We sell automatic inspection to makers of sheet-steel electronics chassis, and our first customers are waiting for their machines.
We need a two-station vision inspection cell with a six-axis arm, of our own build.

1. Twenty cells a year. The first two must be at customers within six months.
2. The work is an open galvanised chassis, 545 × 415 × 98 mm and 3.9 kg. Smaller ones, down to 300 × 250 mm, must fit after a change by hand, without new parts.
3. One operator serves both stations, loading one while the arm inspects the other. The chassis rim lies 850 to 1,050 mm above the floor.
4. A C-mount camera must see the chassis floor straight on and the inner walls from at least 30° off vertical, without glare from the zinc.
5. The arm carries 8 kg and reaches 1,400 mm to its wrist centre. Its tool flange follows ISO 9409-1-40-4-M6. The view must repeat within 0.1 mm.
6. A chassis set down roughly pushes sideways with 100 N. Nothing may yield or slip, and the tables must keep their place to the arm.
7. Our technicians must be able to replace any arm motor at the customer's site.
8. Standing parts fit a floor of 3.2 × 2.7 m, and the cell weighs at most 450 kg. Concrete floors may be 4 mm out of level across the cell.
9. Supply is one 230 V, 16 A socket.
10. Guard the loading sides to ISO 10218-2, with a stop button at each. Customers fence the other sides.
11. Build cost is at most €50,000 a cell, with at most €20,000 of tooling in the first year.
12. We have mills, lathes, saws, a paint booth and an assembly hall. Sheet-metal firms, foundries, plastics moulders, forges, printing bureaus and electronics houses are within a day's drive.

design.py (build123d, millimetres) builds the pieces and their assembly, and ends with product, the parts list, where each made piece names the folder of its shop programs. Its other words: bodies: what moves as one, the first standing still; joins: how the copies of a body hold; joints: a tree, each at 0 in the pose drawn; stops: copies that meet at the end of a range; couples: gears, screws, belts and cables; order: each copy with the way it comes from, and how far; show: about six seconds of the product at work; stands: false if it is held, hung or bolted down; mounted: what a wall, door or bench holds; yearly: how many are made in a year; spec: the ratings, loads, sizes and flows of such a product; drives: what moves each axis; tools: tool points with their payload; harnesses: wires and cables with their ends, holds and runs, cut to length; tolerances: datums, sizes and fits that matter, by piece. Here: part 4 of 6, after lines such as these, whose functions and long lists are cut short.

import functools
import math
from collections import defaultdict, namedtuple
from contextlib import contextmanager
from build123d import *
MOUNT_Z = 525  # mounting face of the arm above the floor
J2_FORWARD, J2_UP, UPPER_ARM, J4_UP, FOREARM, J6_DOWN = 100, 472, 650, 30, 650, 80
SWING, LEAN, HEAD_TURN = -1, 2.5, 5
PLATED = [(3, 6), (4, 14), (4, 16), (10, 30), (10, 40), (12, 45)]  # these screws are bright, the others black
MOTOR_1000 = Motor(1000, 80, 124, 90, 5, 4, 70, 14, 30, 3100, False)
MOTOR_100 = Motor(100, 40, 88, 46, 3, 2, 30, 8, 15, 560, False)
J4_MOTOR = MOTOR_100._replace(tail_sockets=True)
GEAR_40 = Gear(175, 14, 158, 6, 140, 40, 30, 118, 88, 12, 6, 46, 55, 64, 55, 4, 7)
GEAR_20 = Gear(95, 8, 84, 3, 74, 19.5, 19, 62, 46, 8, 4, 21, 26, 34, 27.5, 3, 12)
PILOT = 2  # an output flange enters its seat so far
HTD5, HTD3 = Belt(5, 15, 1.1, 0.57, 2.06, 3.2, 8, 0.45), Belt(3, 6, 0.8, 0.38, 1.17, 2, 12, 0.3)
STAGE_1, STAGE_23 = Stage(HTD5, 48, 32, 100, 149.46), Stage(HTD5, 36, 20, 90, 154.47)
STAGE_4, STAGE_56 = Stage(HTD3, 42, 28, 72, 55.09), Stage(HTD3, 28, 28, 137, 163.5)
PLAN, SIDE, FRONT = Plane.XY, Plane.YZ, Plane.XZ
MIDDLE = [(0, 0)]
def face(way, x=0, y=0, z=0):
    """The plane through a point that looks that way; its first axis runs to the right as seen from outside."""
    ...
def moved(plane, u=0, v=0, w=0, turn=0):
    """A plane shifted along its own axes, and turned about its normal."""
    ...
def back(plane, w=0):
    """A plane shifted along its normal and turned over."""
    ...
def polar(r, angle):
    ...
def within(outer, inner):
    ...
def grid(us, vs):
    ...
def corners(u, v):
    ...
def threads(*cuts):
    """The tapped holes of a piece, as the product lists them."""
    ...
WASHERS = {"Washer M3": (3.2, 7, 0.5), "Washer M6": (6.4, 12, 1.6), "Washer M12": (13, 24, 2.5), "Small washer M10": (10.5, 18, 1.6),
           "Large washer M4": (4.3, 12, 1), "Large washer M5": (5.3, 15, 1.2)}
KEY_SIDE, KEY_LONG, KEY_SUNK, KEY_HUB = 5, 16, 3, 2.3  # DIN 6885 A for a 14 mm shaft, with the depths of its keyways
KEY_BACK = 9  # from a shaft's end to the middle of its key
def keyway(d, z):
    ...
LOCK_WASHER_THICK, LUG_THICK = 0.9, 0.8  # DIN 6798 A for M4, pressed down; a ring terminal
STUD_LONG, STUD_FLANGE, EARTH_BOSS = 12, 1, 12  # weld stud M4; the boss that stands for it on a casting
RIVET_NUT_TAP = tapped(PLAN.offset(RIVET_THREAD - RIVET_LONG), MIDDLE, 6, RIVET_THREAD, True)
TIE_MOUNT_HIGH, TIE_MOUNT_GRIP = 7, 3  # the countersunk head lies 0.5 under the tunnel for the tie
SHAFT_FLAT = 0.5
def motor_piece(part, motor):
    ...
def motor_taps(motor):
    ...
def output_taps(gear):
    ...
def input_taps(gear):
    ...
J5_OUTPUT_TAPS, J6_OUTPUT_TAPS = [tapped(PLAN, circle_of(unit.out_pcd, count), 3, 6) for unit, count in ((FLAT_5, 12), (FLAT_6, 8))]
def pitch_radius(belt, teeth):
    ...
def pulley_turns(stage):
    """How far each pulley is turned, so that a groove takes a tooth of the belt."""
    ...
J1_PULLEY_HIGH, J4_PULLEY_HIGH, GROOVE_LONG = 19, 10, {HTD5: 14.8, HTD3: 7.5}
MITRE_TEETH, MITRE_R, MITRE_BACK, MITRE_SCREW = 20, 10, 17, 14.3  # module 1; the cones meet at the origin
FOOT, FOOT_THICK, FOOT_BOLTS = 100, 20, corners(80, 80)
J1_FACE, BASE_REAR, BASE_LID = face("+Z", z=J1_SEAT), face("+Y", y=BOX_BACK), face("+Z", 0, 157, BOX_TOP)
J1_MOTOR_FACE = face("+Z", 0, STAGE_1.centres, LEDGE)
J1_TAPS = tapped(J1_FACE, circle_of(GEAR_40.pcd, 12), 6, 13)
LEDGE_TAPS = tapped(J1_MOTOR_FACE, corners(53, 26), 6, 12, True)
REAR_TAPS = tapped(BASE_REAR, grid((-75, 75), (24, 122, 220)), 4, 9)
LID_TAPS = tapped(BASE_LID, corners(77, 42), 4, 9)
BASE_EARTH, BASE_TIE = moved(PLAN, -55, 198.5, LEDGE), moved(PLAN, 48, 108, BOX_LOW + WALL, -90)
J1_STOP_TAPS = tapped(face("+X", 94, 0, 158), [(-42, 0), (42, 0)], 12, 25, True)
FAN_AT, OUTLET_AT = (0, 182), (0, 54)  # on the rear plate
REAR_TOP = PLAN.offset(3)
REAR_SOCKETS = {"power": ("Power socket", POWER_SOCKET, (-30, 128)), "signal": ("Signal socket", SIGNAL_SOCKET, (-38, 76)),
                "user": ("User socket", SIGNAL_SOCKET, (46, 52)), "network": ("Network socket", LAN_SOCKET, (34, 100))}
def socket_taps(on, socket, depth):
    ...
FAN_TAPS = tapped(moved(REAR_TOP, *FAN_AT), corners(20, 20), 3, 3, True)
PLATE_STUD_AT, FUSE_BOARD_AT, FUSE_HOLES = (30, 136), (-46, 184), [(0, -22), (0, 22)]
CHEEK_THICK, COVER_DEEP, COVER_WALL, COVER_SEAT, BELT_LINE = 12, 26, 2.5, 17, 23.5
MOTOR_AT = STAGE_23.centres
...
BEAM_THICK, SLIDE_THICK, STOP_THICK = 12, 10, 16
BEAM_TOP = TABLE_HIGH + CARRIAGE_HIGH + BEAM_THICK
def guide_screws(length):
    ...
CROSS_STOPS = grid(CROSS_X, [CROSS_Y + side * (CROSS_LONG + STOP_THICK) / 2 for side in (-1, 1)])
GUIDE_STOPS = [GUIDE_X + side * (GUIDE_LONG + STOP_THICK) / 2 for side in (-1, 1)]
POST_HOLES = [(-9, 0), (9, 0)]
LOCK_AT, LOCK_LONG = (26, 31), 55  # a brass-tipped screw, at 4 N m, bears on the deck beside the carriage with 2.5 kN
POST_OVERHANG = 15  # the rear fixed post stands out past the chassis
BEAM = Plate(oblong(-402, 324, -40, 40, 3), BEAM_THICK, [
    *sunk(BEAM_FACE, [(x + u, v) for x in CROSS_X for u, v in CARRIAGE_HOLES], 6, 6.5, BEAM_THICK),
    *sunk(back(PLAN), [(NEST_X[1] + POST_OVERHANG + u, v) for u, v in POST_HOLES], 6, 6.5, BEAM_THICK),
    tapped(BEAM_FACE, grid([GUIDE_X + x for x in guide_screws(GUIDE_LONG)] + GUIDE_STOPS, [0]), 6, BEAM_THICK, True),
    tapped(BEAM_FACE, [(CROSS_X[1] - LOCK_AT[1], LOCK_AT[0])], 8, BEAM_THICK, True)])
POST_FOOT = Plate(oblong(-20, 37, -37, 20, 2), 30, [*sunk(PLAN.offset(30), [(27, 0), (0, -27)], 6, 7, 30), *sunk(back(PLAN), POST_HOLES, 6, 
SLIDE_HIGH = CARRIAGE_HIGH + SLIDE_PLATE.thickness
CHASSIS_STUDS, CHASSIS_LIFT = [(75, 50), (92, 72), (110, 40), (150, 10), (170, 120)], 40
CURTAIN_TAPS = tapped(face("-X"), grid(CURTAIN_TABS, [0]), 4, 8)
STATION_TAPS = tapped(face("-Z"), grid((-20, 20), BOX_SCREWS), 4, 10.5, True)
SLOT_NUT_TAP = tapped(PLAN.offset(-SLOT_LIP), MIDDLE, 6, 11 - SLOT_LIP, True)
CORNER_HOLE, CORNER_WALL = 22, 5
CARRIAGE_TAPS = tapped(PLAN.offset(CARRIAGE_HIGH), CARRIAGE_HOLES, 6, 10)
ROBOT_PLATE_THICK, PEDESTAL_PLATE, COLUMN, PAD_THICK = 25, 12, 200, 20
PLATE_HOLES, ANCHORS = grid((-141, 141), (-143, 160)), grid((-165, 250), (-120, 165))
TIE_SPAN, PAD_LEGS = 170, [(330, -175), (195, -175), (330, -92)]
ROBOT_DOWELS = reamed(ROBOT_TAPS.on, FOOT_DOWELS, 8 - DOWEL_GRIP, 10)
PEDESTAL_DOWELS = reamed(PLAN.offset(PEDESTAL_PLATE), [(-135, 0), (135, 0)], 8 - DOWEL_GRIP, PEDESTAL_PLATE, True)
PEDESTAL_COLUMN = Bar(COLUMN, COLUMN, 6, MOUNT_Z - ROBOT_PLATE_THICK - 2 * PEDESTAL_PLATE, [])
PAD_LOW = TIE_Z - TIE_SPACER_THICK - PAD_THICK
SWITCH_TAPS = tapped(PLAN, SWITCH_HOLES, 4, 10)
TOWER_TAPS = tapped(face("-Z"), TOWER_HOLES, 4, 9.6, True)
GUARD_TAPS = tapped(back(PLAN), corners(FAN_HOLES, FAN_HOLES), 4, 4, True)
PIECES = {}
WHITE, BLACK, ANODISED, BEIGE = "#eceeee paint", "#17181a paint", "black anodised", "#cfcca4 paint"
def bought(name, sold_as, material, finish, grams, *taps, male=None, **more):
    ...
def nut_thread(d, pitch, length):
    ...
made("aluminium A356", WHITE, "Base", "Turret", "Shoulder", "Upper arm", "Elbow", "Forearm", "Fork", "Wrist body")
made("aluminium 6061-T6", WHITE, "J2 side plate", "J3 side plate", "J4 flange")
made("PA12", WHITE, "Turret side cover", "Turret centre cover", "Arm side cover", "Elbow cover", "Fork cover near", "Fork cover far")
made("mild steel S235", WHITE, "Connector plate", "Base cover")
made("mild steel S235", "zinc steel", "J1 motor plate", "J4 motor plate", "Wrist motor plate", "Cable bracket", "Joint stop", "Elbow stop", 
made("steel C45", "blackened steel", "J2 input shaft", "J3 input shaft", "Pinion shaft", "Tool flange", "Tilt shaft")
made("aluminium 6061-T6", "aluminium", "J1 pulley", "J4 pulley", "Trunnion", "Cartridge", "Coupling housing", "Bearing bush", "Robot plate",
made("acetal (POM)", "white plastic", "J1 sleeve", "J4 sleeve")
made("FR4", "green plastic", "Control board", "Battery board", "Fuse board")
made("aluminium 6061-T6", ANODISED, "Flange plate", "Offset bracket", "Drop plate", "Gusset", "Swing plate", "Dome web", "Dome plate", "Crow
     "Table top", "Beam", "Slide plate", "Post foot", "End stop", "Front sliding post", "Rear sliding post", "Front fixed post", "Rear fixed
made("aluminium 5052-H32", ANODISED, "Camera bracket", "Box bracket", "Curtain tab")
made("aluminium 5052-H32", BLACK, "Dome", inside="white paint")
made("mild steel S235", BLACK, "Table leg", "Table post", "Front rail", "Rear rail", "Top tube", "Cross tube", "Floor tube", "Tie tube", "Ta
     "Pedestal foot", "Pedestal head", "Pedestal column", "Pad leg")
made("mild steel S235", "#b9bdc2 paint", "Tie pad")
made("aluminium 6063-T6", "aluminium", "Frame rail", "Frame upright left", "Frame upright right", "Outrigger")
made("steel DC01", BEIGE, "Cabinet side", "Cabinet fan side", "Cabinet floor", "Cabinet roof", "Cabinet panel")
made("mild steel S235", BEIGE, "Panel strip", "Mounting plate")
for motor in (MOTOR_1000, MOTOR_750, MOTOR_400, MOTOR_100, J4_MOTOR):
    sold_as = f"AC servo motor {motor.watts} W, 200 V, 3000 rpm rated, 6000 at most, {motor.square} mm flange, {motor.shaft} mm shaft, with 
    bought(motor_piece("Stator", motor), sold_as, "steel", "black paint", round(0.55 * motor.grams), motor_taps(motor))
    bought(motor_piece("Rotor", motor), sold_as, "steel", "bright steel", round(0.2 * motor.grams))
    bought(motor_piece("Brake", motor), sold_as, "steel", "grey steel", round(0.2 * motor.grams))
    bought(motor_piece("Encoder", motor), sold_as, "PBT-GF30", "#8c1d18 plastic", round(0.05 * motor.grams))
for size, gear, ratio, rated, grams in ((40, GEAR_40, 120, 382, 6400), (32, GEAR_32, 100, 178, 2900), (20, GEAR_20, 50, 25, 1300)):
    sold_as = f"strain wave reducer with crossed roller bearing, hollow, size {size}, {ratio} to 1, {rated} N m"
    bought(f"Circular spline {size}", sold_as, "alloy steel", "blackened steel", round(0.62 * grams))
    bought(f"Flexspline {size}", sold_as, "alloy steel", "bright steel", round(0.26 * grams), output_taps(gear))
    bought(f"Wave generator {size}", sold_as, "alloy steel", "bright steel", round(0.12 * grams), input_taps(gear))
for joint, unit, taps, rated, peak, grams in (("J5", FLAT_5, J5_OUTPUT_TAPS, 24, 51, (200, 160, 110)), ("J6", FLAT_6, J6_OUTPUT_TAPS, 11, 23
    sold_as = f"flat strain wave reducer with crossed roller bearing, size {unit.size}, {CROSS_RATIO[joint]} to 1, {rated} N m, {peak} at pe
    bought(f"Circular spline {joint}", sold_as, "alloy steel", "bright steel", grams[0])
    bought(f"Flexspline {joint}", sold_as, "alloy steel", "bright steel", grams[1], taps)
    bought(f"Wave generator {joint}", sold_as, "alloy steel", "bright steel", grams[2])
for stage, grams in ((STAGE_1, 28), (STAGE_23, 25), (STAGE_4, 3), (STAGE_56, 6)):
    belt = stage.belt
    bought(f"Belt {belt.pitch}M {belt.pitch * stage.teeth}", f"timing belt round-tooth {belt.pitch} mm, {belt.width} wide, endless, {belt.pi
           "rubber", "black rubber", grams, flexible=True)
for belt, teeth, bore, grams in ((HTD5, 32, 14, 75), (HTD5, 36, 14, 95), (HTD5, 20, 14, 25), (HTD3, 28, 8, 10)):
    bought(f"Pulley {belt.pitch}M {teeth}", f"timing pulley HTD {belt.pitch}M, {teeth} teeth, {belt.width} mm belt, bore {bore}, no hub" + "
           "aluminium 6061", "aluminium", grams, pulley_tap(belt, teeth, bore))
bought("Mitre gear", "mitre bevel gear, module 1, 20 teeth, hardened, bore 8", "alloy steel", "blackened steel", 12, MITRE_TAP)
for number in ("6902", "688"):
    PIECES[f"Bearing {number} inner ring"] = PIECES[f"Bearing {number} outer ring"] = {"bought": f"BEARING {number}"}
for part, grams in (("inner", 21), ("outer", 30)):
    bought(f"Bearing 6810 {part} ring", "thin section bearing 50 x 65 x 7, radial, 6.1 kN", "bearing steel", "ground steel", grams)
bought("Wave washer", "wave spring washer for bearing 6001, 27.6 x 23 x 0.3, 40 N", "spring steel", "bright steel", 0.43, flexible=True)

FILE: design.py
bought("Lock washer", "serrated earthing washer M4 with outer teeth, DIN 6798 A, 4.3 x 8", "zinc steel", "zinc steel", 0.19)
bought("Rivet nut", "blind rivet nut M6, small countersunk head, sheet 0.5-3, steel", "zinc steel", "zinc steel", 3.4, RIVET_NUT_TAP, set=True)
PIECES.update({"O ring 105": {"bought": "ORING 105x2"}, "O ring 84": {"bought": "ORING 84x2"}, "Washer M12": {"bought": "ISO7089 M12"},
               "Washer M6": {"bought": "ISO7089 M6"}, "Washer M3": {"bought": "ISO7089 M3"}, "Nut M4": {"bought": "ISO4032 M4"}})
bought("Small washer M10", "small washer M10, 18 x 1.6, hardened, to ISO 7092", "steel", "zinc steel", 2.1)
bought("Large washer M4", "large or penny washer M4, 12 x 1, to ISO 7093", "zinc steel", "zinc steel", 0.8)
bought("Large washer M5", "large or penny washer M5, 15 x 1.2, to ISO 7093", "zinc steel", "zinc steel", 1.5)
bought("Key", "parallel key DIN6885 A 5 x 5 x 16", "steel C45", "bright steel", 2.9)
bought("Weld stud", "earthing weld stud M4 x 12 with a 13 mm flange", "steel", "copper", 2.1, male=(4, 0.7, STUD_LONG))
bought("Weld pin", "plain weld pin 4 x 12, ISO 13918 UT", "steel", "copper", 1.3)
PIECES["Floor anchor"] = {"bought": "wedge anchor M12 x 120 for concrete, with its nut and washer", "material": "steel", "finish": "zinc steel"}
for joint, buffer, grams in (("J2", J2_BUFFER, 3.2), ("J3", J3_BUFFER, 1)):
    bought(f"{joint} buffer", f"buffer pad of polyurethane, 95 Shore A, {buffer.long} x {buffer.high} x {buffer.thick}", "rubber", "#c9b77a plastic", grams)
bought("Tie mount", "screw-down cable tie mount, 15 x 10, for a countersunk M3", "PA6", "white plastic", 1)
bought("Floor mount", "self-adhesive cable tie mount, 25 x 25", "PA6", "black plastic", 2)
bought("Board spacer", "nylon spacer 6 x 3.2 x 3", "PA6", "white plastic", 0.1)
bought("Power socket", "round flange socket, 38 mm shell, 41 contacts of 7.5 A, 250 V", "zinc", "nickel", 150)
bought("Signal socket", "M23 flange socket, 12 contacts", "zinc", "nickel", 50)
bought("User socket", "M23 flange socket, 12 contacts, screened by the shell", "zinc", "nickel", 50)
bought("Network socket", "M12 flange socket, 8 contacts, X-coded", "zinc", "nickel", 20)
bought("Network jack", "RJ45 jack with screw feet and solder tags", "brass", "brass", 8)
bought("Base fan", "fan 50 x 10, 24 V 1.5 W", "PBT-GF30", "black plastic", 20)
bought("Cabinet fan", "fan 80 x 25, 24 V 3 W", "PBT-GF30", "black plastic", 80)
bought("Fan guard", "wire fan guard 80 with tapped eyes", "steel", "chrome", 20, GUARD_TAPS)
bought("Arm lamp", "LED pilot lamp M8, 24 V 0.4 W", "PC", "white plastic", 5, male=(8, 1.25, -14))
bought("Air elbow", "push-in elbow M5 for 6 mm tube, plugged", "PBT-GF30", "white plastic", 5, male=(5, 0.8, -4))
bought("Upright camera", "GigE camera 29 x 29, C-mount, powered over its network lead", "aluminium", "#b9b6a0 paint", 90)
PIECES["Upright camera"]["threads"] = threads(CAMERA_TAPS) + nut_thread(C_MOUNT, 0.794, 6)
bought("Upright lens", "C-mount lens 12 mm", "aluminium", "black paint", 60, male=(C_MOUNT, 0.794, 4))
STEPPER = "closed-loop stepper motor NEMA 23, 1.2 N m holding, 0.5 N m at 450 rpm, with encoder and RS-485 driver in its cap, 24 V 36 W"
bought("Tilt stator", STEPPER, "steel", "#b4b4aa paint", 720, PLUG_TAPS)
bought("Tilt rotor", STEPPER, "steel", "bright steel", 230)
bought("Tilt encoder", STEPPER, "PBT-GF30", "#3a2c26 plastic", 70)
GEARHEAD = f"strain wave gearhead for NEMA 23, {TILT_RATIO} to 1, 5 N m, 18 at peak, lost motion 1 arc minute at most, smooth 14 mm shaft"
bought("Gearhead input flange", GEARHEAD, "aluminium", "aluminium", 65, GEARHEAD_IN)
bought("Gearhead ring", GEARHEAD, "alloy steel", "blackened steel", 460)
bought("Gearhead output flange", GEARHEAD, "aluminium", "aluminium", 95, GEARHEAD_OUT)
bought("Gearhead generator", GEARHEAD, "alloy steel", "bright steel", 115, CAM_TAP)
bought("Gearhead shaft", GEARHEAD, "alloy steel", "bright steel", 280)
bought("Tilt coupling", "double disc coupling 32 x 44 with clamping hubs, both bores 14, 5 N m", "aluminium", "aluminium", 75, COUPLING_TAPS)
bought("Circlip", "shaft circlip DIN 471 15 x 1, groove 14.3 x 1.1", "spring steel", "blackened steel", 0.7, flexible=True)
bought("Tilt plug", "D-sub plug, 9 contacts, in a low hood with a side outlet", "ABS", "black plastic", 18)
bought("Home sensor", "inductive proximity sensor, block 18 x 12 x 15, range 2.5 mm, 24 V 0.3 W, with lead", "PBT-GF30", "#3a2c26 plastic", 8)
bought("Lamp gland", "miniature cable gland M8 x 1.25 for 3 to 5 mm cable", "brass", "nickel", 7, male=(8, 1.25, -4))
bought("LED ring", "white LED ring on an aluminium board, 228 x 206, 24 V 20 W, with solder pads", "aluminium", "white paint", 55)
bought("Lock screw", "hexagon socket thrust screw M8 x 55 with a brass tip", "steel", "blackened steel", 26, male=(8, 1.25, -LOCK_LONG))
GUIDE = "profile rail and carriage 25, standard, 26.5 kN"
bought("Cross guide", GUIDE, "bearing steel", "blackened steel", 1540)
bought("Long guide", GUIDE, "bearing steel", "blackened steel", 1860)
bought("Carriage", GUIDE, "bearing steel", "blackened steel", 490, CARRIAGE_TAPS)
bought("Carriage seals", GUIDE, "acetal", "#d2302a plastic", 20)
bought("Slot nut", "T-slot nut for profile, slot 8, M6", "steel", "zinc steel", 10, SLOT_NUT_TAP)
bought("Corner bracket", "die-cast corner bracket 40 x 40 for slotted profile", "aluminium", "aluminium", 40)
bought("End cap", "end cap for 40 x 40 profile", "PA6", "black plastic", 7)
bought("Light curtain", "safety light curtain bar, 12 beams, 24 V 3 W", "aluminium", "#e4e4e0 paint", 300, CURTAIN_TAPS)
STATION = "control station with three 22 mm push buttons and an emergency stop, 2 NC"
bought("Button box", STATION, "ABS", "#c9c6b4 plastic", 330, STATION_TAPS)
for name, colour in (("Start", "#12a58c"), ("Halt", "#a52a22"), ("Reset", "#d9c02a")):
    bought(f"{name} button", STATION, "PA6", f"{colour} plastic", 35)
bought("Station stop", STATION, "PA6", "#e8402c plastic", 55)
bought("Green button", "industrial push button 22 mm, green, 1 NO", "PA6", "#12a58c plastic", 35, male=(22, 1, -14))
bought("Red button", "industrial push button 22 mm, red, 1 NC", "PA6", "#b8341f plastic", 35, male=(22, 1, -14))
bought("Cabinet stop", "emergency stop switch for a 22 mm hole, red mushroom of 40 mm, 2 NC", "PA6", "#e8402c plastic", 55, male=(22, 1, -14))
bought("Key switch", "key-operated mode selector 22 mm, manual and automatic, 1 NO and 1 NC, short body", "zinc", "chrome", 60, male=(22, 1, -14))
MAIN_SWITCH = "main switch 32 A, 3 poles, 0-1, with earth terminal and a handle for padlocks"
bought("Main switch", MAIN_SWITCH, "PA6", "black plastic", 160, SWITCH_TAPS)
bought("Switch handle", MAIN_SWITCH, "PA6", "#c0281e plastic", 40)
bought("Panel handle", "weld-on bow handle 120 x 45, of 10 mm bar", "steel", BEIGE, 115)
bought("Button nut", "ring nut M22 x 1", "PA6", "black plastic", 2, threads=nut_thread(22, 1, 5))
bought("Gland", "cable gland M20", "PA6", "#d8d8d2 plastic", 10, male=(20, 1.5, -9))
bought("Narrow gland", "cable gland M20 with reducing seal", "PA6", "#d8d8d2 plastic", 10, male=(20, 1.5, -9))
bought("Gland nut", "lock nut M20 x 1.5", "PA6", "#d8d8d2 plastic", 2, threads=nut_thread(20, 1.5, 5))
bought("Signal tower", "LED signal tower, three clear tiers on a pole, 24 V 4 W", "PC", "#dedbd4 plastic", 420, TOWER_TAPS)
bought("Cable duct", "slotted cable duct 100 x 68 with lid, self-adhesive, 560 long", "PVC", "#b7bec6 plastic", 480)
bought("Controller", "six-axis robot controller with servo drives, Ethernet, a pendant port, and two-channel stop, safeguard and mode inputs and safe zone outputs, 230 V 2.5 kVA", "steel", "#9d9a84 paint", 11000)
bought("Breaker", "two-pole breaker with leakage trip, twin outgoing terminals and an earth bar, 230 V 16 A", "PA6", "#d8d8d2 plastic", 220)
bought("Power supply", "cabinet power supply with screw feet, 230 V to 24 V 6.5 A, fused", "aluminium", "aluminium", 600)
bought("Tilt fuse", "electronic fuse with screw feet, one channel, 24 V 2 A", "PA6", "#d8d8d2 plastic", 60)
for name in ("Safety relay", "Safeguard relay"):
    bought(name, "two-channel safety relay 24 V with three safe contacts of 6 A and a check-back contact", "PA6", "#e0c020 plastic", 180)
bought("Logic controller", "programmable safety controller 24 V, 32 inputs, 16 outputs", "ABS", "#55585c plastic", 450)
bought("Vision computer", "fanless vision computer 24 V 70 W, a powered camera port, a network port, RS-485, light output, 24 V outputs", "aluminium", "#55585c paint", 1500)
bought("Chassis", "the customer's sheet-steel chassis, which the cell inspects", "steel", "zinc steel", 3900, prop=True)

# ---------------------------------------------------------------- where each copy goes, in the order of assembly
PLACES, BODIES, JOINS, JOINTS, COUPLES, DRIVES, STOPS, STEPS = defaultdict(list), defaultdict(list), [], [], [], [], [], [[]]
BODIES["frame"] = []
WORLD = Location()


def copy(name, body, frame, on):
    PLACES[name].append(frame * on.location)
    BODIES[body].append(f"{name}-{len(PLACES[name])}")
    return BODIES[body][-1]


def spot(frame, on, u=0, v=0, w=0):
    return [round(c, 3) for c in (frame * on.location * Location((u, v, w))).position]


def way(frame, on, u=0, v=0, w=1):
    place = frame * on.location
    return [round(c, 6) for c in ((place * Location((u, v, w))).position - place.position).normalized()]


def step(copies, frame, on, travel=60):
    """The copies come in against the plane's normal, or by several moves along its axes, listed from their place outward."""
    if isinstance(travel, list):
        STEPS[-1].append({"put": list(copies), "path": [[c * math.hypot(*move) for c in way(frame, on, *move)] for move in travel]})
    else:
        STEPS[-1].append({"put": list(copies), "from": way(frame, on), "travel": travel})
    return copies


def fit(name, body, frame, on, come=None, travel=60):
    return step([copy(name, body, frame, on)], frame, come or on, travel)[0]


def fit_each(name, body, frame, on, points, travel=40):
    return step([copy(name, body, frame, moved(on, *p)) for p in points], frame, on, travel)


def screws(m, length, body, frame, on, points=MIDDLE, side=None, lift=2):
    """Cap screws whose heads bear on the plane; under an overhang they are brought in from the side."""
    PIECES[f"Screw M{m}x{length}"] = {"bought": f"ISO4762 M{m}x{length}", **({"finish": "zinc steel"} if (m, length) in PLATED else {})}
    return fit_each(f"Screw M{m}x{length}", body, frame, on, points, [(0, 0, length + lift), (*side, 0)] if side else length + lift)


def countersunk_screws(m, length, body, frame, on, points=MIDDLE, side=None, lift=2):
    """Their heads lie flush with the plane."""
    PIECES[f"Countersunk screw M{m}x{length}"] = {"bought": f"ISO10642 M{m}x{length}"}
    return fit_each(f"Countersunk screw M{m}x{length}", body, frame, on, points, [(0, 0, length + lift), (*side, 0)] if side else length + lift)


def bolt(taps, grip, length, body, frame, lift=2):
    return screws(taps.d, length, body, frame, taps.on.offset(grip), taps.points, lift=lift)


def set_screw(m, length, body, frame, on, travel=None):
    """A set screw whose tip bears on the plane."""
    PIECES[f"Set screw M{m}x{length}"] = {"bought": f"ISO4026 M{m}x{length}"}
    return fit(f"Set screw M{m}x{length}", body, frame, on.offset(length), travel=travel or length)


def fit_washers(name, body, frame, on, points=MIDDLE, travel=10):
    """Returns the plane that the heads then bear on."""
    fit_each(name, body, frame, on, points, travel)
    return on.offset(WASHERS[name][2])


def fit_dowels(host, holes, length, body, frame, depth=None):
    """Each is pressed into a reamed hole, half its length if no depth is given."""
    size = f"{round(holes.d)}x{length}"
    PIECES[f"Dowel {size}"] = {"bought": f"ISO2338 {size}"}
    join("press", host, *fit_each(f"Dowel {size}", body, frame, holes.on.offset(-(depth or length / 2)), holes.points, length))


@contextmanager
def aside(name, frame, on, travel):
    """What is put together on the bench, and then comes in as one."""
    STEPS.append([])
    yield
    steps = STEPS.pop()
    STEPS[-1].append({"group": name, "steps": steps})
    step(["@" + name], frame, on, travel)


def reached(stage):
    """Names the step just done, for the wiring that follows it."""
    REACHED[stage] = STEPS[-1][-1]["put"][0]


def join(how, first, *others):
    JOINS.extend([first, other, how] for other in others)
    return first


def hinge(name, parent, child, frame, on, **more):
    JOINTS.append({"name": name, "type": "hinge", "on": parent, "moves": child, "at": spot(frame, on), "axis": way(frame, on), **more})


def fit_motor(joint, motor, body, frame, on, shaft):
    """shaft: the plane whose first axis the shaft's flat looks along."""
    parts = [copy(motor_piece(part, motor), body, frame, on) for part in ("Stator", "Brake", "Encoder")]
    parts.append(copy(motor_piece("Rotor", motor), f"{joint} rotor", frame, Plane(on.origin, shaft.x_dir, on.z_dir)))
    hinge(f"{joint} rotor", body, f"{joint} rotor", frame, Plane(on.origin, shaft.x_dir, shaft.z_dir))
    MOTORS[joint] = (parts, frame * on.location, motor)
    step(parts, frame, back(on), motor.reach + 10)


def fit_reducer(joint, size, housing, output, frame, on, shaft, come=None, turn=0):
    parts = [copy(f"Circular spline {size}", housing, frame, on), copy(f"Flexspline {size}", output, frame, moved(on, turn=turn)),
             copy(f"Wave generator {size}", f"{joint} input", frame, Plane(on.origin, shaft.x_dir, on.z_dir))]
    REDUCERS[joint] = step(parts, frame, come or on, 70)


def pulley_planes(stage, on):
    driven, driver = pulley_turns(stage)
    return moved(on, turn=driven), moved(on, stage.centres, turn=driver)


def fit_pulley(belt, teeth, bore, body, frame, on, key_at=0):
    """On the three large axes a key carries the torque, and the set screw only keeps the pulley in line."""
    if belt == HTD5:
        fit("Key", body, frame, within(on, keyway(bore, key_at).on.offset(-KEY_SUNK)), travel=8)
    pulley = fit(f"Pulley {belt.pitch}M {teeth}", body, frame, on, travel=25)
    set_screw(belt.pitch, 6, body, frame, within(on, face("+X", bore / 2 - SHAFT_FLAT)), [(0, 0, round(pitch_radius(belt, teeth) - bore / 2) + 3), (0, 25, 0)])
    return pulley


def fit_belt(joint, stage, body, frame, on, driver, driven, wheel="input"):
    belt = fit(f"Belt {stage.belt.pitch}M {stage.belt.pitch * stage.teeth}", body, frame, on, travel=20)
    STEPS[-1][-1] = {"put": [belt], "in_place": "threaded"}  # the endless belt is worked over the flanges while the motor is slack in its slots
    COUPLES.append({"follows": f"{joint} rotor", "drive": f"{joint} {wheel}", "between": [driver, driven], "belt": belt})


def fit_bearing(number, inner, outer, frame, on, come=None):
    return step([copy(f"Bearing {number} inner ring", inner, frame, on), copy(f"Bearing {number} outer ring", outer, frame, on)], frame, come or on, 30)


def fit_tie_mount(key, body, frame, on, travel=12, side=None):
    MOUNTS[key] = (fit("Tie mount", body, frame, on, travel=travel), frame, on)
    countersunk_screws(3, 8, body, frame, on.offset(TIE_MOUNT_GRIP), side=side, lift=TIE_MOUNT_HIGH if side else 2)


def fit_earth(key, body, frame, on, lugs=1):
    """An earth screw of its own: the lugs lie on a machined face that is masked for painting, and the toothed washer under the head."""
    fit("Lock washer", body, frame, on.offset(lugs * LUG_THICK), travel=10)
    EARTHS[key] = (screws(4, 10, body, frame, on.offset(lugs * LUG_THICK + LOCK_WASHER_THICK))[0], frame, on)


def fit_earth_stud(key, host, frame, on):
    """A welded stud, masked for coating; the lug lies on its bare flange, under a washer and a nut."""
    EARTHS[key] = (fit("Weld stud", "frame", frame, on, travel=15), frame, on.offset(STUD_FLANGE))
    join("weld", host, EARTHS[key][0])
    fit("Lock washer", "frame", frame, on.offset(STUD_FLANGE + LUG_THICK), travel=15)
    fit("Nut M4", "frame", frame, on.offset(STUD_FLANGE + LUG_THICK + LOCK_WASHER_THICK), travel=15)


def fit_board(name, holes, body, frame, on, length=10):
    fit_each("Board spacer", body, frame, on, holes, 10)
    fit(name, body, frame, on.offset(SPACER), travel=30)
    screws(3, length, body, frame, on.offset(SPACER + BOARD_THICK), holes)


MOTORS, REDUCERS, MOUNTS, SOCKETS, EARTHS, REACHED = {}, {}, {}, {}, {}, {}
ARM = Pos(0, 0, MOUNT_Z)
LINK_1 = ARM * Rot(0, 0, SWING)
LINK_2 = LINK_1 * Pos(0, -J2_FORWARD, J2_UP) * Rot(LEAN, 0, 0)
LINK_3 = LINK_2 * Pos(0, 0, UPPER_ARM) * Rot(-LEAN, 0, 0)
LINK_4 = LINK_3 * Pos(0, -FOREARM, J4_UP)
HEAD = LINK_4 * Pos(0, 0, -J6_DOWN) * Rot(0, 0, -HEAD_TURN)


def build_pedestal():
    foot = fit("Pedestal foot", "frame", WORLD, PLAN)
    column = join("weld", fit("Pedestal column", "frame", WORLD, PLAN.offset(PEDESTAL_PLATE)), foot)
    join("weld", fit("Pedestal head", "frame", WORLD, PLAN.offset(PEDESTAL_PLATE + PEDESTAL_COLUMN.length)), column)
    legs = fit_each("Pad leg", "frame", WORLD, PLAN.offset(PEDESTAL_PLATE), PAD_LEGS)
    join("weld", foot, *legs)
    join("weld", fit("Tie pad", "frame", WORLD, PLAN.offset(PAD_LOW)), *legs)
    for key, at in (("left", (-20, -190)), ("right", (345, 80))):
        fit_earth_stud(f"pedestal {key}", foot, WORLD, moved(PLAN, *at, PEDESTAL_PLATE))
    fit_each("Floor anchor", "frame", WORLD, PLAN.offset(PEDESTAL_PLATE), ANCHORS)
    fit_dowels("Pedestal head-1", PEDESTAL_DOWELS, 20, "frame", PLACES["Pedestal head"][0])
    robot_plate = fit("Robot plate", "frame", ARM, PLAN.offset(-ROBOT_PLATE_THICK))
    screws(12, 20, "frame", ARM, PLAN.offset(-17), PLATE_HOLES)
    fit_dowels(robot_plate, ROBOT_DOWELS, 20, "frame", PLACES["Robot plate"][0])


def fit_connector_plate():
    rear = ARM * BASE_REAR.location
    with aside("connector plate", ARM, BASE_REAR, 60):
        fit_earth_stud("plate", fit("Connector plate", "frame", rear, PLAN), rear, back(moved(PLAN, *PLATE_STUD_AT)))
        for key, (name, socket, at) in REAR_SOCKETS.items():
            SOCKETS[key] = fit(name, "frame", rear, moved(REAR_TOP, *at))
            bolt(socket_taps(moved(REAR_TOP, *at), socket, 3), 3, 6, "frame", rear)
        fan = back(moved(PLAN, *FAN_AT))
        fit("Base fan", "frame", rear, fan)
        screws(3, 14, "frame", rear, fan.offset(10), FAN_TAPS.points)
        fit_board("Fuse board", FUSE_HOLES, "frame", rear, back(moved(PLAN, *FUSE_BOARD_AT)), 8)
        reached("plate on the bench")
    bolt(REAR_TAPS, 3, 10, "frame", ARM)
    reached("base open")


def build_base():
    fit("Base", "frame", ARM, PLAN)
    for x, y in FOOT_BOLTS:
        head = fit_washers("Washer M12", "frame", ARM, moved(PLAN, x, y, FOOT_THICK), travel=[(0, 0, 10), (x, 0, 0), (0, 0, 300)])
        screws(12, 45, "frame", ARM, head, side=(x, 0))
    for at in J1_STOP_TAPS.points:  # blanking screws keep dust out of the base
        set_screw(12, 12, "frame", ARM, moved(J1_STOP_TAPS.on, *at, -16), 20)
    fit_tie_mount("base floor", "frame", ARM, BASE_TIE, [(0, 0, 25), (-160, 0, 0)])
    fit_connector_plate()
    fit_earth("base", "frame", ARM, BASE_EARTH)
    hub = back(J1_FACE, -GEAR_40.depth - GEAR_40.tail)
    belt = moved(PLAN, w=hub.origin.Z - 12, turn=90)
    driven, driver = pulley_planes(STAGE_1, belt)
    with aside("J1 reducer", ARM, PLAN, 120):
        fit_reducer("J1", 40, "frame", "turret", ARM, J1_FACE, driven)
        hub = Plane(hub.origin, driven.x_dir, hub.z_dir)
        wheel = fit("J1 pulley", "J1 input", ARM, hub)
        screws(4, 25, "J1 input", ARM, hub.offset(J1_PULLEY_HIGH), input_taps(GEAR_40).points)
    bolt(J1_TAPS, GEAR_40.flange, 25, "frame", ARM)
    with aside("J1 motor", ARM, PLAN, 240):
        fit("J1 motor plate", "frame", ARM, J1_MOTOR_FACE)
        fit_motor("J1", MOTOR_1000, "frame", ARM, J1_MOTOR_FACE, driver)
        screws(5, 12, "frame", ARM, J1_MOTOR_FACE.offset(5), motor_taps(MOTOR_1000).points)
        pulley = fit_pulley(HTD5, STAGE_1.driver, 14, "J1 rotor", ARM, driver)
    fit_belt("J1", STAGE_1, "frame", ARM, belt, pulley, wheel)
    heads = fit_washers("Washer M6", "frame", ARM, J1_MOTOR_FACE.offset(5), LEDGE_TAPS.points)
    screws(6, 20, "frame", ARM, heads, LEDGE_TAPS.points)
    fit("O ring 105", "turret", ARM, PLAN.offset(TURRET_LOW + PILOT + 0.75))
    fit("Turret", "turret", LINK_1, PLAN)
    heads = fit_washers("Washer M6", "turret", LINK_1, TURRET_DECK, output_taps(GEAR_40).points)
    screws(6, 20, "turret", LINK_1, heads, output_taps(GEAR_40).points)
    fit("J1 sleeve", "turret", LINK_1, TURRET_DECK, travel=300)
    screws(3, 10, "turret", LINK_1, TURRET_DECK.offset(2), SLEEVE_TAPS.points)
    fit_tie_mount("turret floor", "turret", LINK_1, TURRET_TIE)
    reached("turret open")
    PLACES["Flexspline 40"][0] = LINK_1 * J1_FACE.location  # the output is turned with the turret
    hinge("J1 input", "frame", "J1 input", ARM, J1_FACE)


def build_pitch_joint(joint, cheek, size, casting, taps, parent, child, fixed, link, host, fill=None):
    """J2 or J3: the link with its reducer goes between the far cheek and the side plate, which brings the motor."""
    gear, near, far, motor = cheek.gear, cheek.near, cheek.far, cheek.motor
    belt = near.offset(BELT_LINE)
    driven, driver = pulley_planes(STAGE_23, belt)
    shaft = Plane(link.inverse() * fixed * driven.location)
    with aside(casting.lower(), link, PLAN, 260):
        housing = fit(casting, child, link, PLAN)
        if fill:
            fill()
        with aside(f"{joint} reducer", link, taps.on, 110):
            fit_reducer(joint, size, child, parent, link, taps.on, shaft)
            PLACES[f"Flexspline {size}"][-1] = fixed * near.offset(PILOT - gear.out_z).location  # the output is turned with the side plate
            hub = driven.offset(PILOT - BELT_LINE - gear.out_z - gear.depth - gear.tail)
            spindle = fit(f"{joint} input shaft", f"{joint} input", fixed, hub, back(hub), 130)
            countersunk_screws(4, 10, f"{joint} input", fixed, back(hub, -5), input_taps(gear).points)
        bolt(taps, gear.flange, 5 * gear.m - 5, child, link)
        support = fit_bearing("6810", parent, child, fixed, far.offset(-SUPPORT_AT - SUPPORT[2]))
        join("press", housing, support[1])
    fit("Trunnion", parent, fixed, back(far), far)
    screws(4, 12, parent, fixed, far.offset(4), TRUNNION_HOLES)
    fit_dowels(host, cheek_dowels(cheek), 16, parent, fixed)
    with aside(f"{joint} side plate", fixed, near, 150):
        side = fit(f"{joint} side plate", parent, fixed, near)
        fit("Wave washer", parent, fixed, near.offset(PILOT + INPUT_BEARING[2]), back(near))
        bearing = fit_bearing("6902", f"{joint} input", parent, fixed, near.offset(PILOT), back(near))
        fit(f"O ring {gear.out_d - 13}", parent, fixed, near.offset(PILOT + 0.75), back(near))
        fit_motor(joint, motor, parent, fixed, moved(near, MOTOR_AT), driver)
        heads = fit_washers(f"Large washer M{motor.m}", parent, fixed, moved(near, MOTOR_AT, 0, CHEEK_THICK), motor_taps(motor).points)
        screws(motor.m, 2 * motor.m + 10, parent, fixed, heads, motor_taps(motor).points)
    join("press", spindle, bearing[0])
    screws(gear.out_m, 2 * gear.out_m + 4, parent, fixed, near.offset(CHEEK_THICK - 4), output_taps(gear).points)
    screws(cheek.m, 20, parent, fixed, near.offset(CHEEK_THICK - 4), cheek.bolts)
    wheel = fit_pulley(HTD5, STAGE_23.driven, 14, f"{joint} input", fixed, driven)
    fit_belt(joint, STAGE_23, parent, fixed, belt, fit_pulley(HTD5, STAGE_23.driver, 14, f"{joint} rotor", fixed, driver, motor.reach - KEY_BACK - BELT_LINE), wheel)
    fit_tie_mount(f"{joint} cheek", parent, fixed, moved(far, *CHEEK_TIE))
    reached(f"{joint} built")
    hinge(f"{joint} input", parent, f"{joint} input", fixed, near)

def build_upper_arm():
    for side, taps in zip((-1, 1), J2_STOP_TAPS):
        stop = fit("Joint stop", "upper arm", LINK_2, taps.on)
        bolt(taps, J2_STOP_HIGH, 40, "upper arm", LINK_2)
        flank = within(taps.on, face("-Y" if side > 0 else "+Y", 0, -side * J2_STOP_WIDE / 2, J2_STOP_HIGH))
        join("glue", stop, fit("J2 buffer", "upper arm", LINK_2, flank, travel=10))
    fit("Cable bracket", "upper arm", LINK_2, ARM_BRACKET)
    bolt(ARM_BRACKET_TAPS, 2, 8, "upper arm", LINK_2)
    reached("shoulder open")
    fit_earth("turret", "turret", LINK_1, TURRET_EARTH, 2)
    fit_dowels("Shoulder-1", SPLICE_DOWELS, 16, "upper arm", LINK_2)
    fit("Upper arm", "upper arm", LINK_2, PLAN, SPLICE, 90)
    for u, v in SPLICE_TAPS.points:
        head = fit_washers("Small washer M10", "upper arm", LINK_2, moved(SPLICE, u, v, SPLICE_FLANGE), travel=[(0, 0, 2), (2 * u, 0, 0)])
        screws(10, 30, "upper arm", LINK_2, head, side=(2 * u, 0))
    SOCKETS["upper arm"] = fit("User socket", "upper arm", LINK_2, ARM_SOCKET)
    bolt(ARM_SOCKET_TAPS, 3, 10, "upper arm", LINK_2)
    fit_earth("arm", "upper arm", LINK_2, ARM_EARTH)


def build_j4_drive():
    driven, driver = pulley_planes(STAGE_4, J4_BELT)
    fit_tie_mount("elbow wall", "elbow", LINK_3, ELBOW_WALL_TIE, side=polar(70, 50))
    with aside("J4 reducer", LINK_3, J4_FACE, 80):
        fit_reducer("J4", 20, "elbow", "forearm", LINK_3, J4_FACE, driven)
        hub = back(Plane(J4_FACE.origin, driven.x_dir, driven.z_dir), -GEAR_20.depth - GEAR_20.tail)
        wheel = fit("J4 pulley", "J4 input", LINK_3, hub)
        screws(3, 14, "J4 input", LINK_3, hub.offset(J4_PULLEY_HIGH), input_taps(GEAR_20).points)
    bolt(J4_TAPS, GEAR_20.flange, 14, "elbow", LINK_3)
    with aside("J4 motor", LINK_3, ELBOW_REAR, 130):
        fit("J4 motor plate", "elbow", LINK_3, J4_MOTOR_FACE)
        fit_motor("J4", J4_MOTOR, "elbow", LINK_3, J4_MOTOR_FACE, driver)
        screws(3, 8, "elbow", LINK_3, J4_MOTOR_FACE.offset(3), motor_taps(MOTOR_100).points)
        pulley = fit_pulley(HTD3, 28, 8, "J4 rotor", LINK_3, driver)
    fit_belt("J4", STAGE_4, "elbow", LINK_3, J4_BELT, pulley, wheel)
    heads = fit_washers("Washer M3", "elbow", LINK_3, J4_POST_TAPS.on.offset(3), J4_POST_TAPS.points)
    screws(3, 10, "elbow", LINK_3, heads, J4_POST_TAPS.points)
    hinge("J4 input", "elbow", "J4 input", LINK_3, J4_FACE)


def build_j3_stop():
    stop = fit("Elbow stop", "elbow", LINK_3, back(J3_STOP_SEAT, J3_STOP_HIGH), J3_STOP_SEAT)
    bolt(J3_STOP_TAPS, ELBOW_STOP.thickness, 25, "elbow", LINK_3)
    for flank in J3_STOP_FLANKS:
        join("glue", stop, fit("J3 buffer", "elbow", LINK_3, within(J3_STOP_SEAT, flank), J3_STOP_SEAT))


def build_forearm():
    flange = ELBOW_NOSE.offset(1)
    deck = flange.offset(J4_FLANGE_THICK)
    fit("J4 flange", "forearm", LINK_3, flange)
    screws(4, 16, "forearm", LINK_3, deck, output_taps(GEAR_20).points)
    fit("J4 sleeve", "forearm", LINK_3, deck, travel=90)
    screws(3, 8, "forearm", LINK_3, deck.offset(2), J4_SLEEVE_HOLES)
    fit_dowels("J4 flange-1", ROOT_DOWELS, 10, "forearm", LINK_3 * flange.location)
    fit("Forearm", "forearm", LINK_4, PLAN, FRONT)
    for at in ROOT_HOLES:
        screws(6, 20, "forearm", LINK_3, moved(deck, *at, 11), side=at)
    with aside("fork", LINK_4, FRONT, 90):
        fit_dowels(fit("Fork", "forearm", LINK_4, PLAN), FORK_DOWELS, 10, "forearm", LINK_4)
        build_wrist()
        fit("Cable bracket", "forearm", LINK_4, FORK_BRACKET)
        bolt(FORK_BRACKET_TAPS, 2, 8, "forearm", LINK_4)
        fit("Network jack", "forearm", LINK_4, JACK_FACE)
        bolt(JACK_TAPS, 2, 8, "forearm", LINK_4)
        reached("fork on the bench")
        fit_earth("fork", "forearm", LINK_4, FORK_EARTH)
    bolt(FORK_TAPS, 11, 20, "forearm", LINK_4)
    reached("fork on")
    fit_earth("elbow", "elbow", LINK_3, ELBOW_EARTH, 2)
    reached("elbow earthed")


def build_wrist():
    belt_5, belt_6 = [Plane((side * WRIST_BELT_LINE, 0, 0), (0, *polar(1, -side * WRIST_MOTOR_SLANT)), (side, 0, 0)) for side in (-1, 1)]
    (driven_5, driver_5), (driven_6, driver_6) = pulley_planes(STAGE_56, belt_5), pulley_planes(STAGE_56, belt_6)
    fit("Wrist body", "wrist", LINK_4, PLAN, FRONT, 120)
    fit_reducer("J5", "J5", "forearm", "wrist", LINK_4, J5_OUTPUT, driven_5, FORK_FAR)
    bolt(J5_TAPS, 6, 12, "forearm", LINK_4)
    screws(3, 8, "wrist", LINK_4, J5_OUTPUT.offset(4), J5_OUTPUT_TAPS.points)
    pinion = Plane((0, 0, 0), driven_6.x_dir, (1, 0, 0))
    with aside("pinion cartridge", LINK_4, WRIST_NEAR, 70):
        cartridge = fit("Cartridge", "wrist", LINK_4, WRIST_NEAR)
        for w, come in ((CARTRIDGE_HIGH - 5, WRIST_NEAR), (-6, WRIST_FAR)):
            join("press", cartridge, fit_bearing("688", "J6 pinion", "wrist", LINK_4, WRIST_NEAR.offset(w), come)[1])
        fit("Pinion shaft", "J6 pinion", LINK_4, pinion)
        first = fit("Mitre gear", "J6 pinion", LINK_4, pinion, WRIST_FAR)
        set_screw(3, 4, "J6 pinion", LINK_4, within(pinion, face("+X", 4 - SHAFT_FLAT, 0, MITRE_SCREW)))
    bolt(CARTRIDGE_TAPS, CARTRIDGE_HIGH, 20, "wrist", LINK_4)
    support = fit_bearing("6810", "wrist", "forearm", LINK_4, WRIST_NEAR.offset(WRIST_SUPPORT_AT))
    join("press", "Fork-1", support[1])
    mesh = math.degrees(math.atan2(pinion.x_dir.Y, -pinion.x_dir.Z))  # a tooth of the second gear stands in a gap of the first
    wheel = Plane((0, 0, 0), (*polar(1, mesh + 180 / MITRE_TEETH), 0), (0, 0, -1))
    with aside("J6 reducer", LINK_4, J6_OUTPUT, 80):
        fit_reducer("J6", "J6", "wrist", "flange", LINK_4, J6_OUTPUT, wheel, turn=HEAD_TURN)
        second = fit("Mitre gear", "J6 input", LINK_4, wheel, PLAN)
        set_screw(3, 4, "J6 input", LINK_4, within(wheel, face("+X", 4 - SHAFT_FLAT, 0, MITRE_SCREW)))
    screws(3, 14, "wrist", LINK_4, WRIST_END.offset(8), [at for at in J6_TAPS.points if at not in CLAMP_HOLES])
    fit("Tool flange", "flange", LINK_4, moved(J6_OUTPUT, turn=HEAD_TURN))
    screws(3, 8, "flange", LINK_4, moved(J6_OUTPUT, w=2.8, turn=HEAD_TURN), J6_OUTPUT_TAPS.points, lift=15)
    hinge("J5 input", "forearm", "J5 input", LINK_4, belt_5)
    hinge("J6 input", "wrist", "J6 input", LINK_4, J6_OUTPUT)
    hinge("J6 pinion", "wrist", "J6 pinion", LINK_4, belt_6)
    COUPLES.append({"follows": "J6 pinion", "drive": "J6 input", "ratio": -1, "between": [first, second]})
    for joint, on, belt, driven, driver, shaft in (("J5", J5_MOTOR_FACE, belt_5, driven_5, driver_5, "input"), ("J6", J6_MOTOR_FACE, belt_6, driven_6, driver_6, "pinion")):
        with aside(f"{joint} motor", LINK_4, on, 120):
            fit("Wrist motor plate", "forearm", LINK_4, on)
            fit_motor(joint, MOTOR_100, "forearm", LINK_4, on, driver)
            screws(3, 8, "forearm", LINK_4, on.offset(3), motor_taps(MOTOR_100).points)
            pulley = fit_pulley(HTD3, 28, 8, f"{joint} rotor", LINK_4, driver)
        heads = fit_washers("Washer M3", "forearm", LINK_4, on.offset(3), WRIST_PLATE_HOLES)
        screws(3, 10, "forearm", LINK_4, heads, WRIST_PLATE_HOLES)
        fit_belt(joint, STAGE_56, "forearm", LINK_4, belt, pulley, fit_pulley(HTD3, 28, 8, f"{joint} {shaft}", LINK_4, driven), shaft)


def close_arm():
    fit_board("Control board", BOARD_HOLES, "turret", LINK_1, TURRET_BOARD)
    fit_board("Battery board", BATTERY_HOLES, "turret", LINK_1, TURRET_BATTERY)
    fit("Arm lamp", "elbow", LINK_3, LAMP_FACE)
    fit_board("Control board", BOARD_HOLES, "elbow", LINK_3, ELBOW_BOARD)
    reached("boards in")
    fit_each("Air elbow", "forearm", LINK_4, AIR_TAPS.on, AIR_TAPS.points)
    fit("Base cover", "frame", ARM, BASE_LID, BASE_REAR, 140)
    bolt(LID_TAPS, 2, 8, "frame", ARM)
    fit("Turret centre cover", "turret", LINK_1, PLAN, Plane((0, 0, 0), z_dir=(0, 1, 0.7)), 150)
    bolt(HOOD_TAPS, COVER_SEAT, 25, "turret", LINK_1)
    for name, cheek, body, frame in (("Turret side cover", CHEEK_2, "turret", LINK_1), ("Arm side cover", CHEEK_3, "upper arm", LINK_2)):
        for on in (cheek.near.offset(CHEEK_THICK), cheek.far):
            fit(name, body, frame, on)
            screws(4, 25, body, frame, on.offset(COVER_SEAT), cover_holes(cheek))
    fit("Elbow cover", "elbow", LINK_3, PLAN, ELBOW_REAR)
    bolt(ELBOW_COVER_TAPS, 4, 10, "elbow", LINK_3)
    for name, taps in zip(("Fork cover near", "Fork cover far"), FORK_COVER_TAPS):
        fit(name, "forearm", LINK_4, PLAN, taps.on)
        bolt(taps, FORK_COVER_SEAT, 8, "forearm", LINK_4)
    for key, on in zip(("forearm root", "forearm"), FOREARM_TIES):
        fit_tie_mount(key, "forearm", LINK_4, on)
    fit_tie_mount("elbow", "elbow", LINK_3, ELBOW_TIE)
    fit("Wrist clamp", "wrist", LINK_4, PLAN.offset(WRIST_END.origin.Z - 8 - CLAMP_SHEET), WRIST_END, 40)
    screws(3, 16, "wrist", LINK_4, WRIST_END.offset(8 + CLAMP_SHEET), CLAMP_HOLES)


BOOM = HEAD * Pos(0, BOOM_Y, 0)
DOME_FRAME, DOME_PLANE = BOOM * Pos(DOME_X, 0, DOME_PLATE_Z), back(moved(PLAN, turn=LAMP_TURN), -CROWN_HIGH - DOME_WALL)
LAMP_PLANE = moved(PLAN, w=DOME_PLANE.origin.Z - DOME_DEEP - 3.3, turn=LAMP_TURN)  # the ring clears the spun edge by 0.3
UPRIGHT_MOUNT, TILT_FACE = DOME_DECK.offset(CAMERA_UP), face("+X", DROP_X + DROP_THICK, 0, TILT_Z)
HOUSING = BOOM * TILT_FACE.offset(-DROP_THICK - HOUSING_LONG).location
TILT_DRIVE = HOUSING * Pos(0, 0, -GEARHEAD_LONG)


def fit_ribs(name, body, come):
    """One on each side of the boom; returns where they lie."""
    step([copy(name, body, BOOM, face("-Y", y=y + RIB_THICK / 2)) for y in (-RIB_Y, RIB_Y)], BOOM, come, 30)
    return PLACES[name]


def build_head():
    tool = "flange"
    under = PLAN.offset(OFFSET_RISE - FLANGE_PLATE.thickness)
    with aside("boom", HEAD, back(PLAN), 60):
        flange_plate = fit("Flange plate", tool, HEAD, under)
        for holes, length in ((TOOL_DOWEL, 12), (FLANGE_DOWELS, 10)):
            fit_dowels(flange_plate, holes, length, tool, HEAD * under.location)
        fit_tie_mount("flange plate", tool, HEAD * under.location, FLANGE_TIE)
        bracket = BOOM * Pos(0, 0, OFFSET_RISE)
        with aside("offset bracket", BOOM, PLAN, 30):
            fit_dowels(fit("Offset bracket", tool, bracket, PLAN), OFFSET_DOWELS, 10, tool, bracket)
        bolt(OFFSET_FOOT, 6, 14, tool, bracket, 20)
        gussets = fit_ribs("Gusset", tool, back(PLAN))
        for gusset in gussets:
            bolt(GUSSET_TOP, BOOM_THICK - HEAD_SINK, 12, tool, gusset)
    screws(6, 10, tool, HEAD, back(under, 5), TOOL_TAPS.points, lift=20)
    reached("boom on")
    with aside("tilt unit", BOOM, PLAN, [(8, 0, 0), (0, 0, -150)]):
        build_tilt_drive()
    bolt(OFFSET_END, DROP_THICK - HEAD_SINK, 16, tool, bracket)
    for gusset in gussets:
        bolt(GUSSET_END, DROP_THICK - HEAD_SINK, 14, tool, gusset)
    build_dome()
    fit("Tilt plug", tool, TILT_DRIVE, STEPPER_SOCKET, travel=20)
    bolt(PLUG_TAPS, PLUG_HIGH - 3, 25, tool, TILT_DRIVE, 5)


def build_tilt_drive():
    """Motor, gearhead, clamped coupling and shaft lie in one line on the drop plate."""
    drop, bush = BOOM * SIDE.offset(DROP_X).location, BOOM * TILT_FACE.location
    shaft = bush * moved(back(PLAN), turn=180).location
    fit("Drop plate", "flange", drop, PLAN)
    with aside("tilt bearings", bush, PLAN, 60):
        sleeve = fit("Bearing bush", "flange", bush, PLAN)
        for w, come in ((-INPUT_BEARING[2], PLAN), (-BUSH_LONG, back(PLAN))):
            join("press", sleeve, fit_bearing("6902", "dome", "flange", bush, PLAN.offset(w), come)[1])
        spindle = fit("Tilt shaft", "dome", shaft, PLAN, back(PLAN))
        join("snap", fit("Circlip", "dome", shaft, PLAN.offset(BUSH_LONG), travel=25), spindle)
    bolt(BUSH_TAPS, BUSH_FLANGE, 10, "flange", drop)
    bolt(TILT_STOP_TAP, 0, 12, "flange", drop)
    fit("Home sensor", "flange", drop, SENSOR_TAPS.on, travel=20)
    bolt(SENSOR_TAPS, HOME_HIGH - 5.5, 14, "flange", drop, 8)
    fit("Coupling housing", "flange", HOUSING, PLAN, back(PLAN))
    fit_tie_mount("housing", "flange", HOUSING, HOUSING_TIE)
    with aside("geared motor", TILT_DRIVE, back(PLAN), 80):
        gear = step([copy(f"Gearhead {part}", "flange", TILT_DRIVE, PLAN) for part in ("input flange", "ring", "output flange")]
                    + [copy("Gearhead generator", "tilt rotor", TILT_DRIVE, PLAN), copy("Gearhead shaft", "dome", TILT_DRIVE, PLAN)], TILT_DRIVE, PLAN)
        motor = step([copy(f"Tilt {part}", body, TILT_DRIVE, PLAN) for part, body in (("encoder", "flange"), ("stator", "flange"), ("rotor", "tilt rotor"))], TILT_DRIVE, back(PLAN), 30)
        for at in GEARHEAD_IN.points:
            screws(4, 14, "flange", TILT_DRIVE, GEARHEAD_IN.on.offset(STEPPER_EARS), [at], side=at)
        set_screw(4, 6, "tilt rotor", TILT_DRIVE, face("+X", STEPPER_SHAFT / 2 - SHAFT_FLAT, 0, CAM_SCREW), FRAME_HALF)
        coupling = fit("Tilt coupling", "dome", HOUSING, PLAN.offset(COUPLING_AT), travel=30)
        clamp = (HOUSING * Pos(0, 0, COUPLING_AT), COUPLING_TAPS.on.offset(4))
        screws(3, 12, "dome", *clamp, COUPLING_TAPS.points[:1])
    join("press", coupling, gear[-1], spindle)  # the hubs are clamped on both shafts
    bolt(GEARHEAD_OUT, HOUSING_LONG + DROP_THICK - TIE_SINK, 90, "flange", TILT_DRIVE, 10)
    screws(3, 12, "dome", *clamp, COUPLING_TAPS.points[1:], lift=20)  # through the housing's window
    hinge("tilt rotor", "flange", "tilt rotor", TILT_DRIVE, PLAN)
    COUPLES.append({"follows": "tilt rotor", "drive": "tilt", "ratio": -TILT_RATIO, "between": gear[-2:], "unit": True})
    MOTORS["tilt"] = motor[-2:]


def build_dome():
    tool, swing = "dome", BOOM * SIDE.offset(SWING_X).location
    with aside("swing plate", BOOM, SIDE, 40):
        fit_dowels(fit("Swing plate", tool, swing, PLAN), SWING_DOWELS, 10, tool, swing)
        webs = fit_ribs("Dome web", tool, SIDE)
        for web in webs:
            bolt(WEB_ROOT, SWING_THICK - HEAD_SINK, 16, tool, web)
        fit("Home flag", tool, swing, FLAG_TAPS.on, travel=20)
        bolt(FLAG_TAPS, FLAG_SHEET, 8, tool, swing)
        bolt(TILT_DOG_TAPS, 0, 12, tool, swing)
    bolt(HUB_TAPS, SWING_THICK - HUB_SUNK, 16, tool, PLACES["Tilt shaft"][0])
    with aside("dome light", BOOM, PLAN, [(0, 0, 6), (150, 0, 0)]):
        fit("Dome plate", tool, DOME_FRAME, PLAN)
        crown = DOME_FRAME * Pos(0, 0, -CROWN_HIGH)
        fit("Crown block", tool, crown, PLAN, back(PLAN))
        bolt(CROWN_TAPS, 3.8, 12, tool, crown)
        fit("Dome", tool, DOME_FRAME, DOME_PLANE)
        bolt(DOME_TAPS, DOME_WALL, 8, tool, crown)
        with aside("lamp ring", DOME_FRAME, back(PLAN), 40):
            lamp_ring = fit("Lamp ring", tool, DOME_FRAME, LAMP_PLANE)
            join("glue", lamp_ring, fit("LED ring", tool, DOME_FRAME, LAMP_PLANE.offset(3)))  # heat-conducting tape
            fit("Lamp gland", tool, DOME_FRAME * LAMP_PLANE.location, LAMP_GLAND, travel=10)
        for taps in LAMP_RING_TAPS:
            set_screw(3, 5, tool, DOME_FRAME * LAMP_PLANE.location, taps.on.offset(-5.42))
        fit("Cable block", tool, DOME_FRAME, moved(DOME_DECK, -66, -6))
        screws(4, 20, tool, DOME_FRAME, moved(DOME_DECK, -66, -6, 13.8))
        fit_tie_mount("dome plate", tool, DOME_FRAME, DOME_TIE)
        with aside("upright camera", DOME_FRAME, PLAN, 80):
            fit("Camera bracket", tool, DOME_FRAME, DOME_DECK)
            fit("Upright camera", tool, DOME_FRAME, UPRIGHT_MOUNT, SIDE)
            bolt(CAMERA_TAPS, 3, 8, tool, DOME_FRAME * UPRIGHT_MOUNT.location)
            fit("Upright lens", tool, DOME_FRAME, UPRIGHT_MOUNT, back(PLAN))
        bolt(CAMERA_FOOT, 3, 10, tool, DOME_FRAME)
    for taps, frame in ((SWING_TOP, swing), *[(WEB_TOP, web) for web in webs]):
        bolt(taps, DOME_PLATE.thickness - HEAD_SINK, 12, tool, frame)


def weld_table(name, at):
    """MIG-welded in a jig, from the floor up."""
    put = lambda piece, on, come=PLAN: fit(piece, "frame", at, on, come)
    along_x, along_y = (lambda x, y, z: face("+X", x, y, z)), (lambda x, z: face("+Y" if x >= 0 else "-Y", x, -math.copysign(END_RAIL / 2, x), z))
    with aside(f"{name} table", at, PLAN, 700):
        legs, rails, ties = {}, {}, {}
        for x, y in corners(LEG_X, LEG_Y):
            legs[x, y] = put("Table leg", moved(PLAN, x, y, SHELF, 180 * (x > 0)))
        for z in (RAIL_LOW, RAIL_HIGH):
            for y, piece in ((-LEG_Y, "Front rail"), (LEG_Y, "Rear rail")):
                rails[0, y, z] = join("weld", put(piece, along_x(-LONG_RAIL / 2, y, z)), legs[-LEG_X, y], legs[LEG_X, y])
            for x in (-LEG_X, LEG_X):
                rails[x, 0, z] = join("weld", put("Top tube" if z == RAIL_HIGH else "Cross tube", along_y(x, z)), legs[x, -LEG_Y], legs[x, LEG_Y])
        middle = join("weld", put("Cross tube", along_y(0, RAIL_LOW)), rails[0, -LEG_Y, RAIL_LOW], rails[0, LEG_Y, RAIL_LOW])
        for x, y in ((-LEG_X, 0), (LEG_X, 0), (0, -LEG_Y), (0, LEG_Y)):
            inward = moved(PLAN, x, y, SHELF + TUBE, math.degrees(math.atan2(-y, -x)))
            upright = join("weld", put("Table post", inward, within(inward, face("-X"))), rails[x, y, RAIL_LOW], rails[x, y, RAIL_HIGH])
        for side, view in ((1, "+X"), (-1, "-X")):
            join("weld", put("Floor tube", face(view, side * TUBE / 2, 0, RAIL_LOW)), middle, rails[side * LEG_X, 0, RAIL_LOW])
            ties[side] = join("weld", put("Tie tube", face(view, side * TUBE / 2, LEG_Y, TIE_Z - TUBE / 2), face("+Y")), upright, legs[side * LEG_X, LEG_Y])
        shelf = join("weld", put("Table shelf", PLAN, back(PLAN)), *[rail for key, rail in rails.items() if key[2] == RAIL_LOW])
        for rail, spec in ((rails[0, -LEG_Y, RAIL_LOW], FRONT_RAIL), (rails[0, -LEG_Y, RAIL_HIGH], FRONT_RAIL), (ties[1 if name == "left" else -1], TIE_TUBE),
                           (rails[-LEG_X, 0, RAIL_HIGH], TOP_TUBE), (rails[LEG_X, 0, RAIL_HIGH], TOP_TUBE)):  # the nuts are set after coating
            piece, number = rail.split("-")
            for nut in fit_each("Rivet nut", "frame", PLACES[piece][int(number) - 1], spec.cuts[0].on, spec.cuts[0].points):
                join("stake", nut, rail)
    fit_earth_stud(f"{name} table", rails[0, LEG_Y, RAIL_LOW], at, face("+Y", TABLE_EARTH[name], LEG_Y + TUBE / 2, RAIL_LOW + 8))
    if name == "left":
        fit_earth_stud("table end", rails[-LEG_X, 0, RAIL_LOW], at, face("-X", -LEG_X - TUBE / 2, 40, RAIL_LOW + 8))
    return shelf, [rails[0, y, RAIL_LOW] for y in (-LEG_Y, LEG_Y)]

def fit_guide(name, length, fixed, moving, at, on, along):
    """A rail with its carriage so far along it."""
    place = moved(on, along)
    parts = [copy(name, fixed, at, on), copy("Carriage", moving, at, place), copy("Carriage seals", moving, at, place)]
    step(parts, at, on)
    screws(6, 20, fixed, at, on.offset(GUIDE_HIGH - 9), grid(guide_screws(length), [0]))
    return parts


def fit_stop(body, at, on):
    stop = fit("End stop", body, at, on)
    screws(6, 30, body, at, on.offset(23))
    return stop


def fit_post(name, body, at, on, grip, length):
    upright = fit(name, body, at, on)
    screws(6, length, body, at, back(on, -grip), POST_HOLES)
    return upright


def slide(name, parent, at, on, ends, lock, station):
    """ends: the travel to each stop, with the two copies that meet there."""
    JOINTS.append({"name": name, "type": "slide", "on": parent, "moves": name, "at": spot(at, on), "axis": way(at, on, 1, 0, 0),
                   "range": [travel for travel, _ in ends], "holds_by": lock, "after": {f"{station} chassis": CHASSIS_LIFT}})
    STOPS.extend({"joint": name, "at": travel, "between": pair} for travel, pair in ends)


def build_fixture(name, at, top):
    deck, beam_body = PLAN.offset(TABLE_HIGH), f"{name} beam"
    with aside(f"{name} fixed post", at, PLAN, 60):
        fit("Post foot", "frame", at, moved(deck, NEST_X[1], NEST_Y[0]))
        fit_post("Front fixed post", "frame", at, moved(deck, NEST_X[1], NEST_Y[0], POST_FOOT.thickness), 10, 20)
    screws(6, 30, "frame", at, moved(deck, NEST_X[1], NEST_Y[0], 23), POST_FOOT.cuts[0].points)
    for x in CROSS_X:
        cross = fit_guide("Cross guide", CROSS_LONG, "frame", beam_body, at, moved(deck, x, CROSS_Y, 0, 90), NEST_Y[1] - CROSS_Y)
    stops = [fit_stop("frame", at, moved(deck, x, y, 0, 90)) for x, y in CROSS_STOPS]
    beam = moved(deck, 0, NEST_Y[1], CARRIAGE_HIGH)
    with aside(beam_body, at, PLAN, 60):
        carrier = fit("Beam", beam_body, at, beam)
        fit_post("Rear fixed post", beam_body, at, moved(beam, NEST_X[1] + POST_OVERHANG, 0, BEAM_THICK), 5.5, 16)
    screws(6, 12, beam_body, at, beam.offset(5.5), BEAM.cuts[0].points)
    lock = fit("Lock screw", beam_body, at, moved(deck, CROSS_X[1] - LOCK_AT[1], NEST_Y[1] + LOCK_AT[0], LOCK_LONG))
    reach = (CROSS_LONG - CARRIAGE_LONG) / 2
    slide(beam_body, "frame", at, moved(deck, CROSS_X[1], NEST_Y[1], GUIDE_HIGH, 90),
          [(CROSS_Y - NEST_Y[1] + side * reach, [cross[2], stop]) for side, stop in zip((-1, 1), stops[2:])], [lock, top], name)
    for row, y, parent, base, piece in (("front", NEST_Y[0], "frame", TABLE_HIGH, "Front sliding post"), ("rear", NEST_Y[1], beam_body, BEAM_TOP, "Rear sliding post")):
        body, on = f"{name} {row} post", moved(PLAN, 0, y, base)
        guide = fit_guide("Long guide", GUIDE_LONG, parent, body, at, moved(on, GUIDE_X), NEST_X[0] - GUIDE_X)
        ends = [fit_stop(parent, at, moved(on, x)) for x in GUIDE_STOPS]
        with aside(body, at, PLAN, 60):
            fit("Slide plate", body, at, moved(on, NEST_X[0], 0, CARRIAGE_HIGH))
            fit_post(piece, body, at, moved(on, NEST_X[0], 0, SLIDE_HIGH, 90 * (row == "rear")), 3.5, 16)
        screws(6, 12, body, at, moved(on, NEST_X[0], 0, CARRIAGE_HIGH + 3.5), CARRIAGE_HOLES)
        lock = fit("Lock screw", body, at, moved(on, NEST_X[0] - LOCK_AT[0], LOCK_AT[1], LOCK_LONG))
        reach = (GUIDE_LONG - CARRIAGE_LONG) / 2
        slide(body, parent, at, moved(on, NEST_X[0], 0, GUIDE_HIGH),
              [(GUIDE_X - NEST_X[0] + side * reach, [guide[2], stop]) for side, stop in zip((-1, 1), ends)], [lock, top if row == "front" else carrier], name)
    for x, y, body, turn in ((0, 0, f"{name} front post", 0), (1, 0, "frame", 90), (1, 1, beam_body, 180), (0, 1, f"{name} rear post", 270)):
        on = moved(PLAN, NEST_X[x], NEST_Y[y], NEST_Z, turn)
        fit("Nest", body, at, on)
        screws(6, 20, body, at, on.offset(NEST_HIGH - 7))


def load_chassis(name, at):
    body, on = f"{name} chassis", moved(PLAN, sum(NEST_X) / 2, sum(NEST_Y) / 2, NEST_Z + NEST_HIGH)
    fit("Chassis", body, at, on, travel=[(0, 0, CHASSIS_LIFT), (0, -1100, 0)])
    JOINTS.append({"name": body, "type": "slide", "on": "frame", "moves": body, "at": spot(at, on), "axis": [0, 0, 1], "range": [0, CHASSIS_LIFT], "lifts_off": True, "comes_out": True})


def slot_nuts(at, planes):
    """Each is slid in along its slot, which is the plane's first axis, from the profile's free end."""
    for on in planes:
        fit("Slot nut", "frame", at, on, within(on, face("+X")), 620)


def corner_feet(on):
    return [moved(on, CORNER_HOLE), within(on, Plane((0, 0, CORNER_HOLE), (0, 0, 1), (1, 0, 0)))]
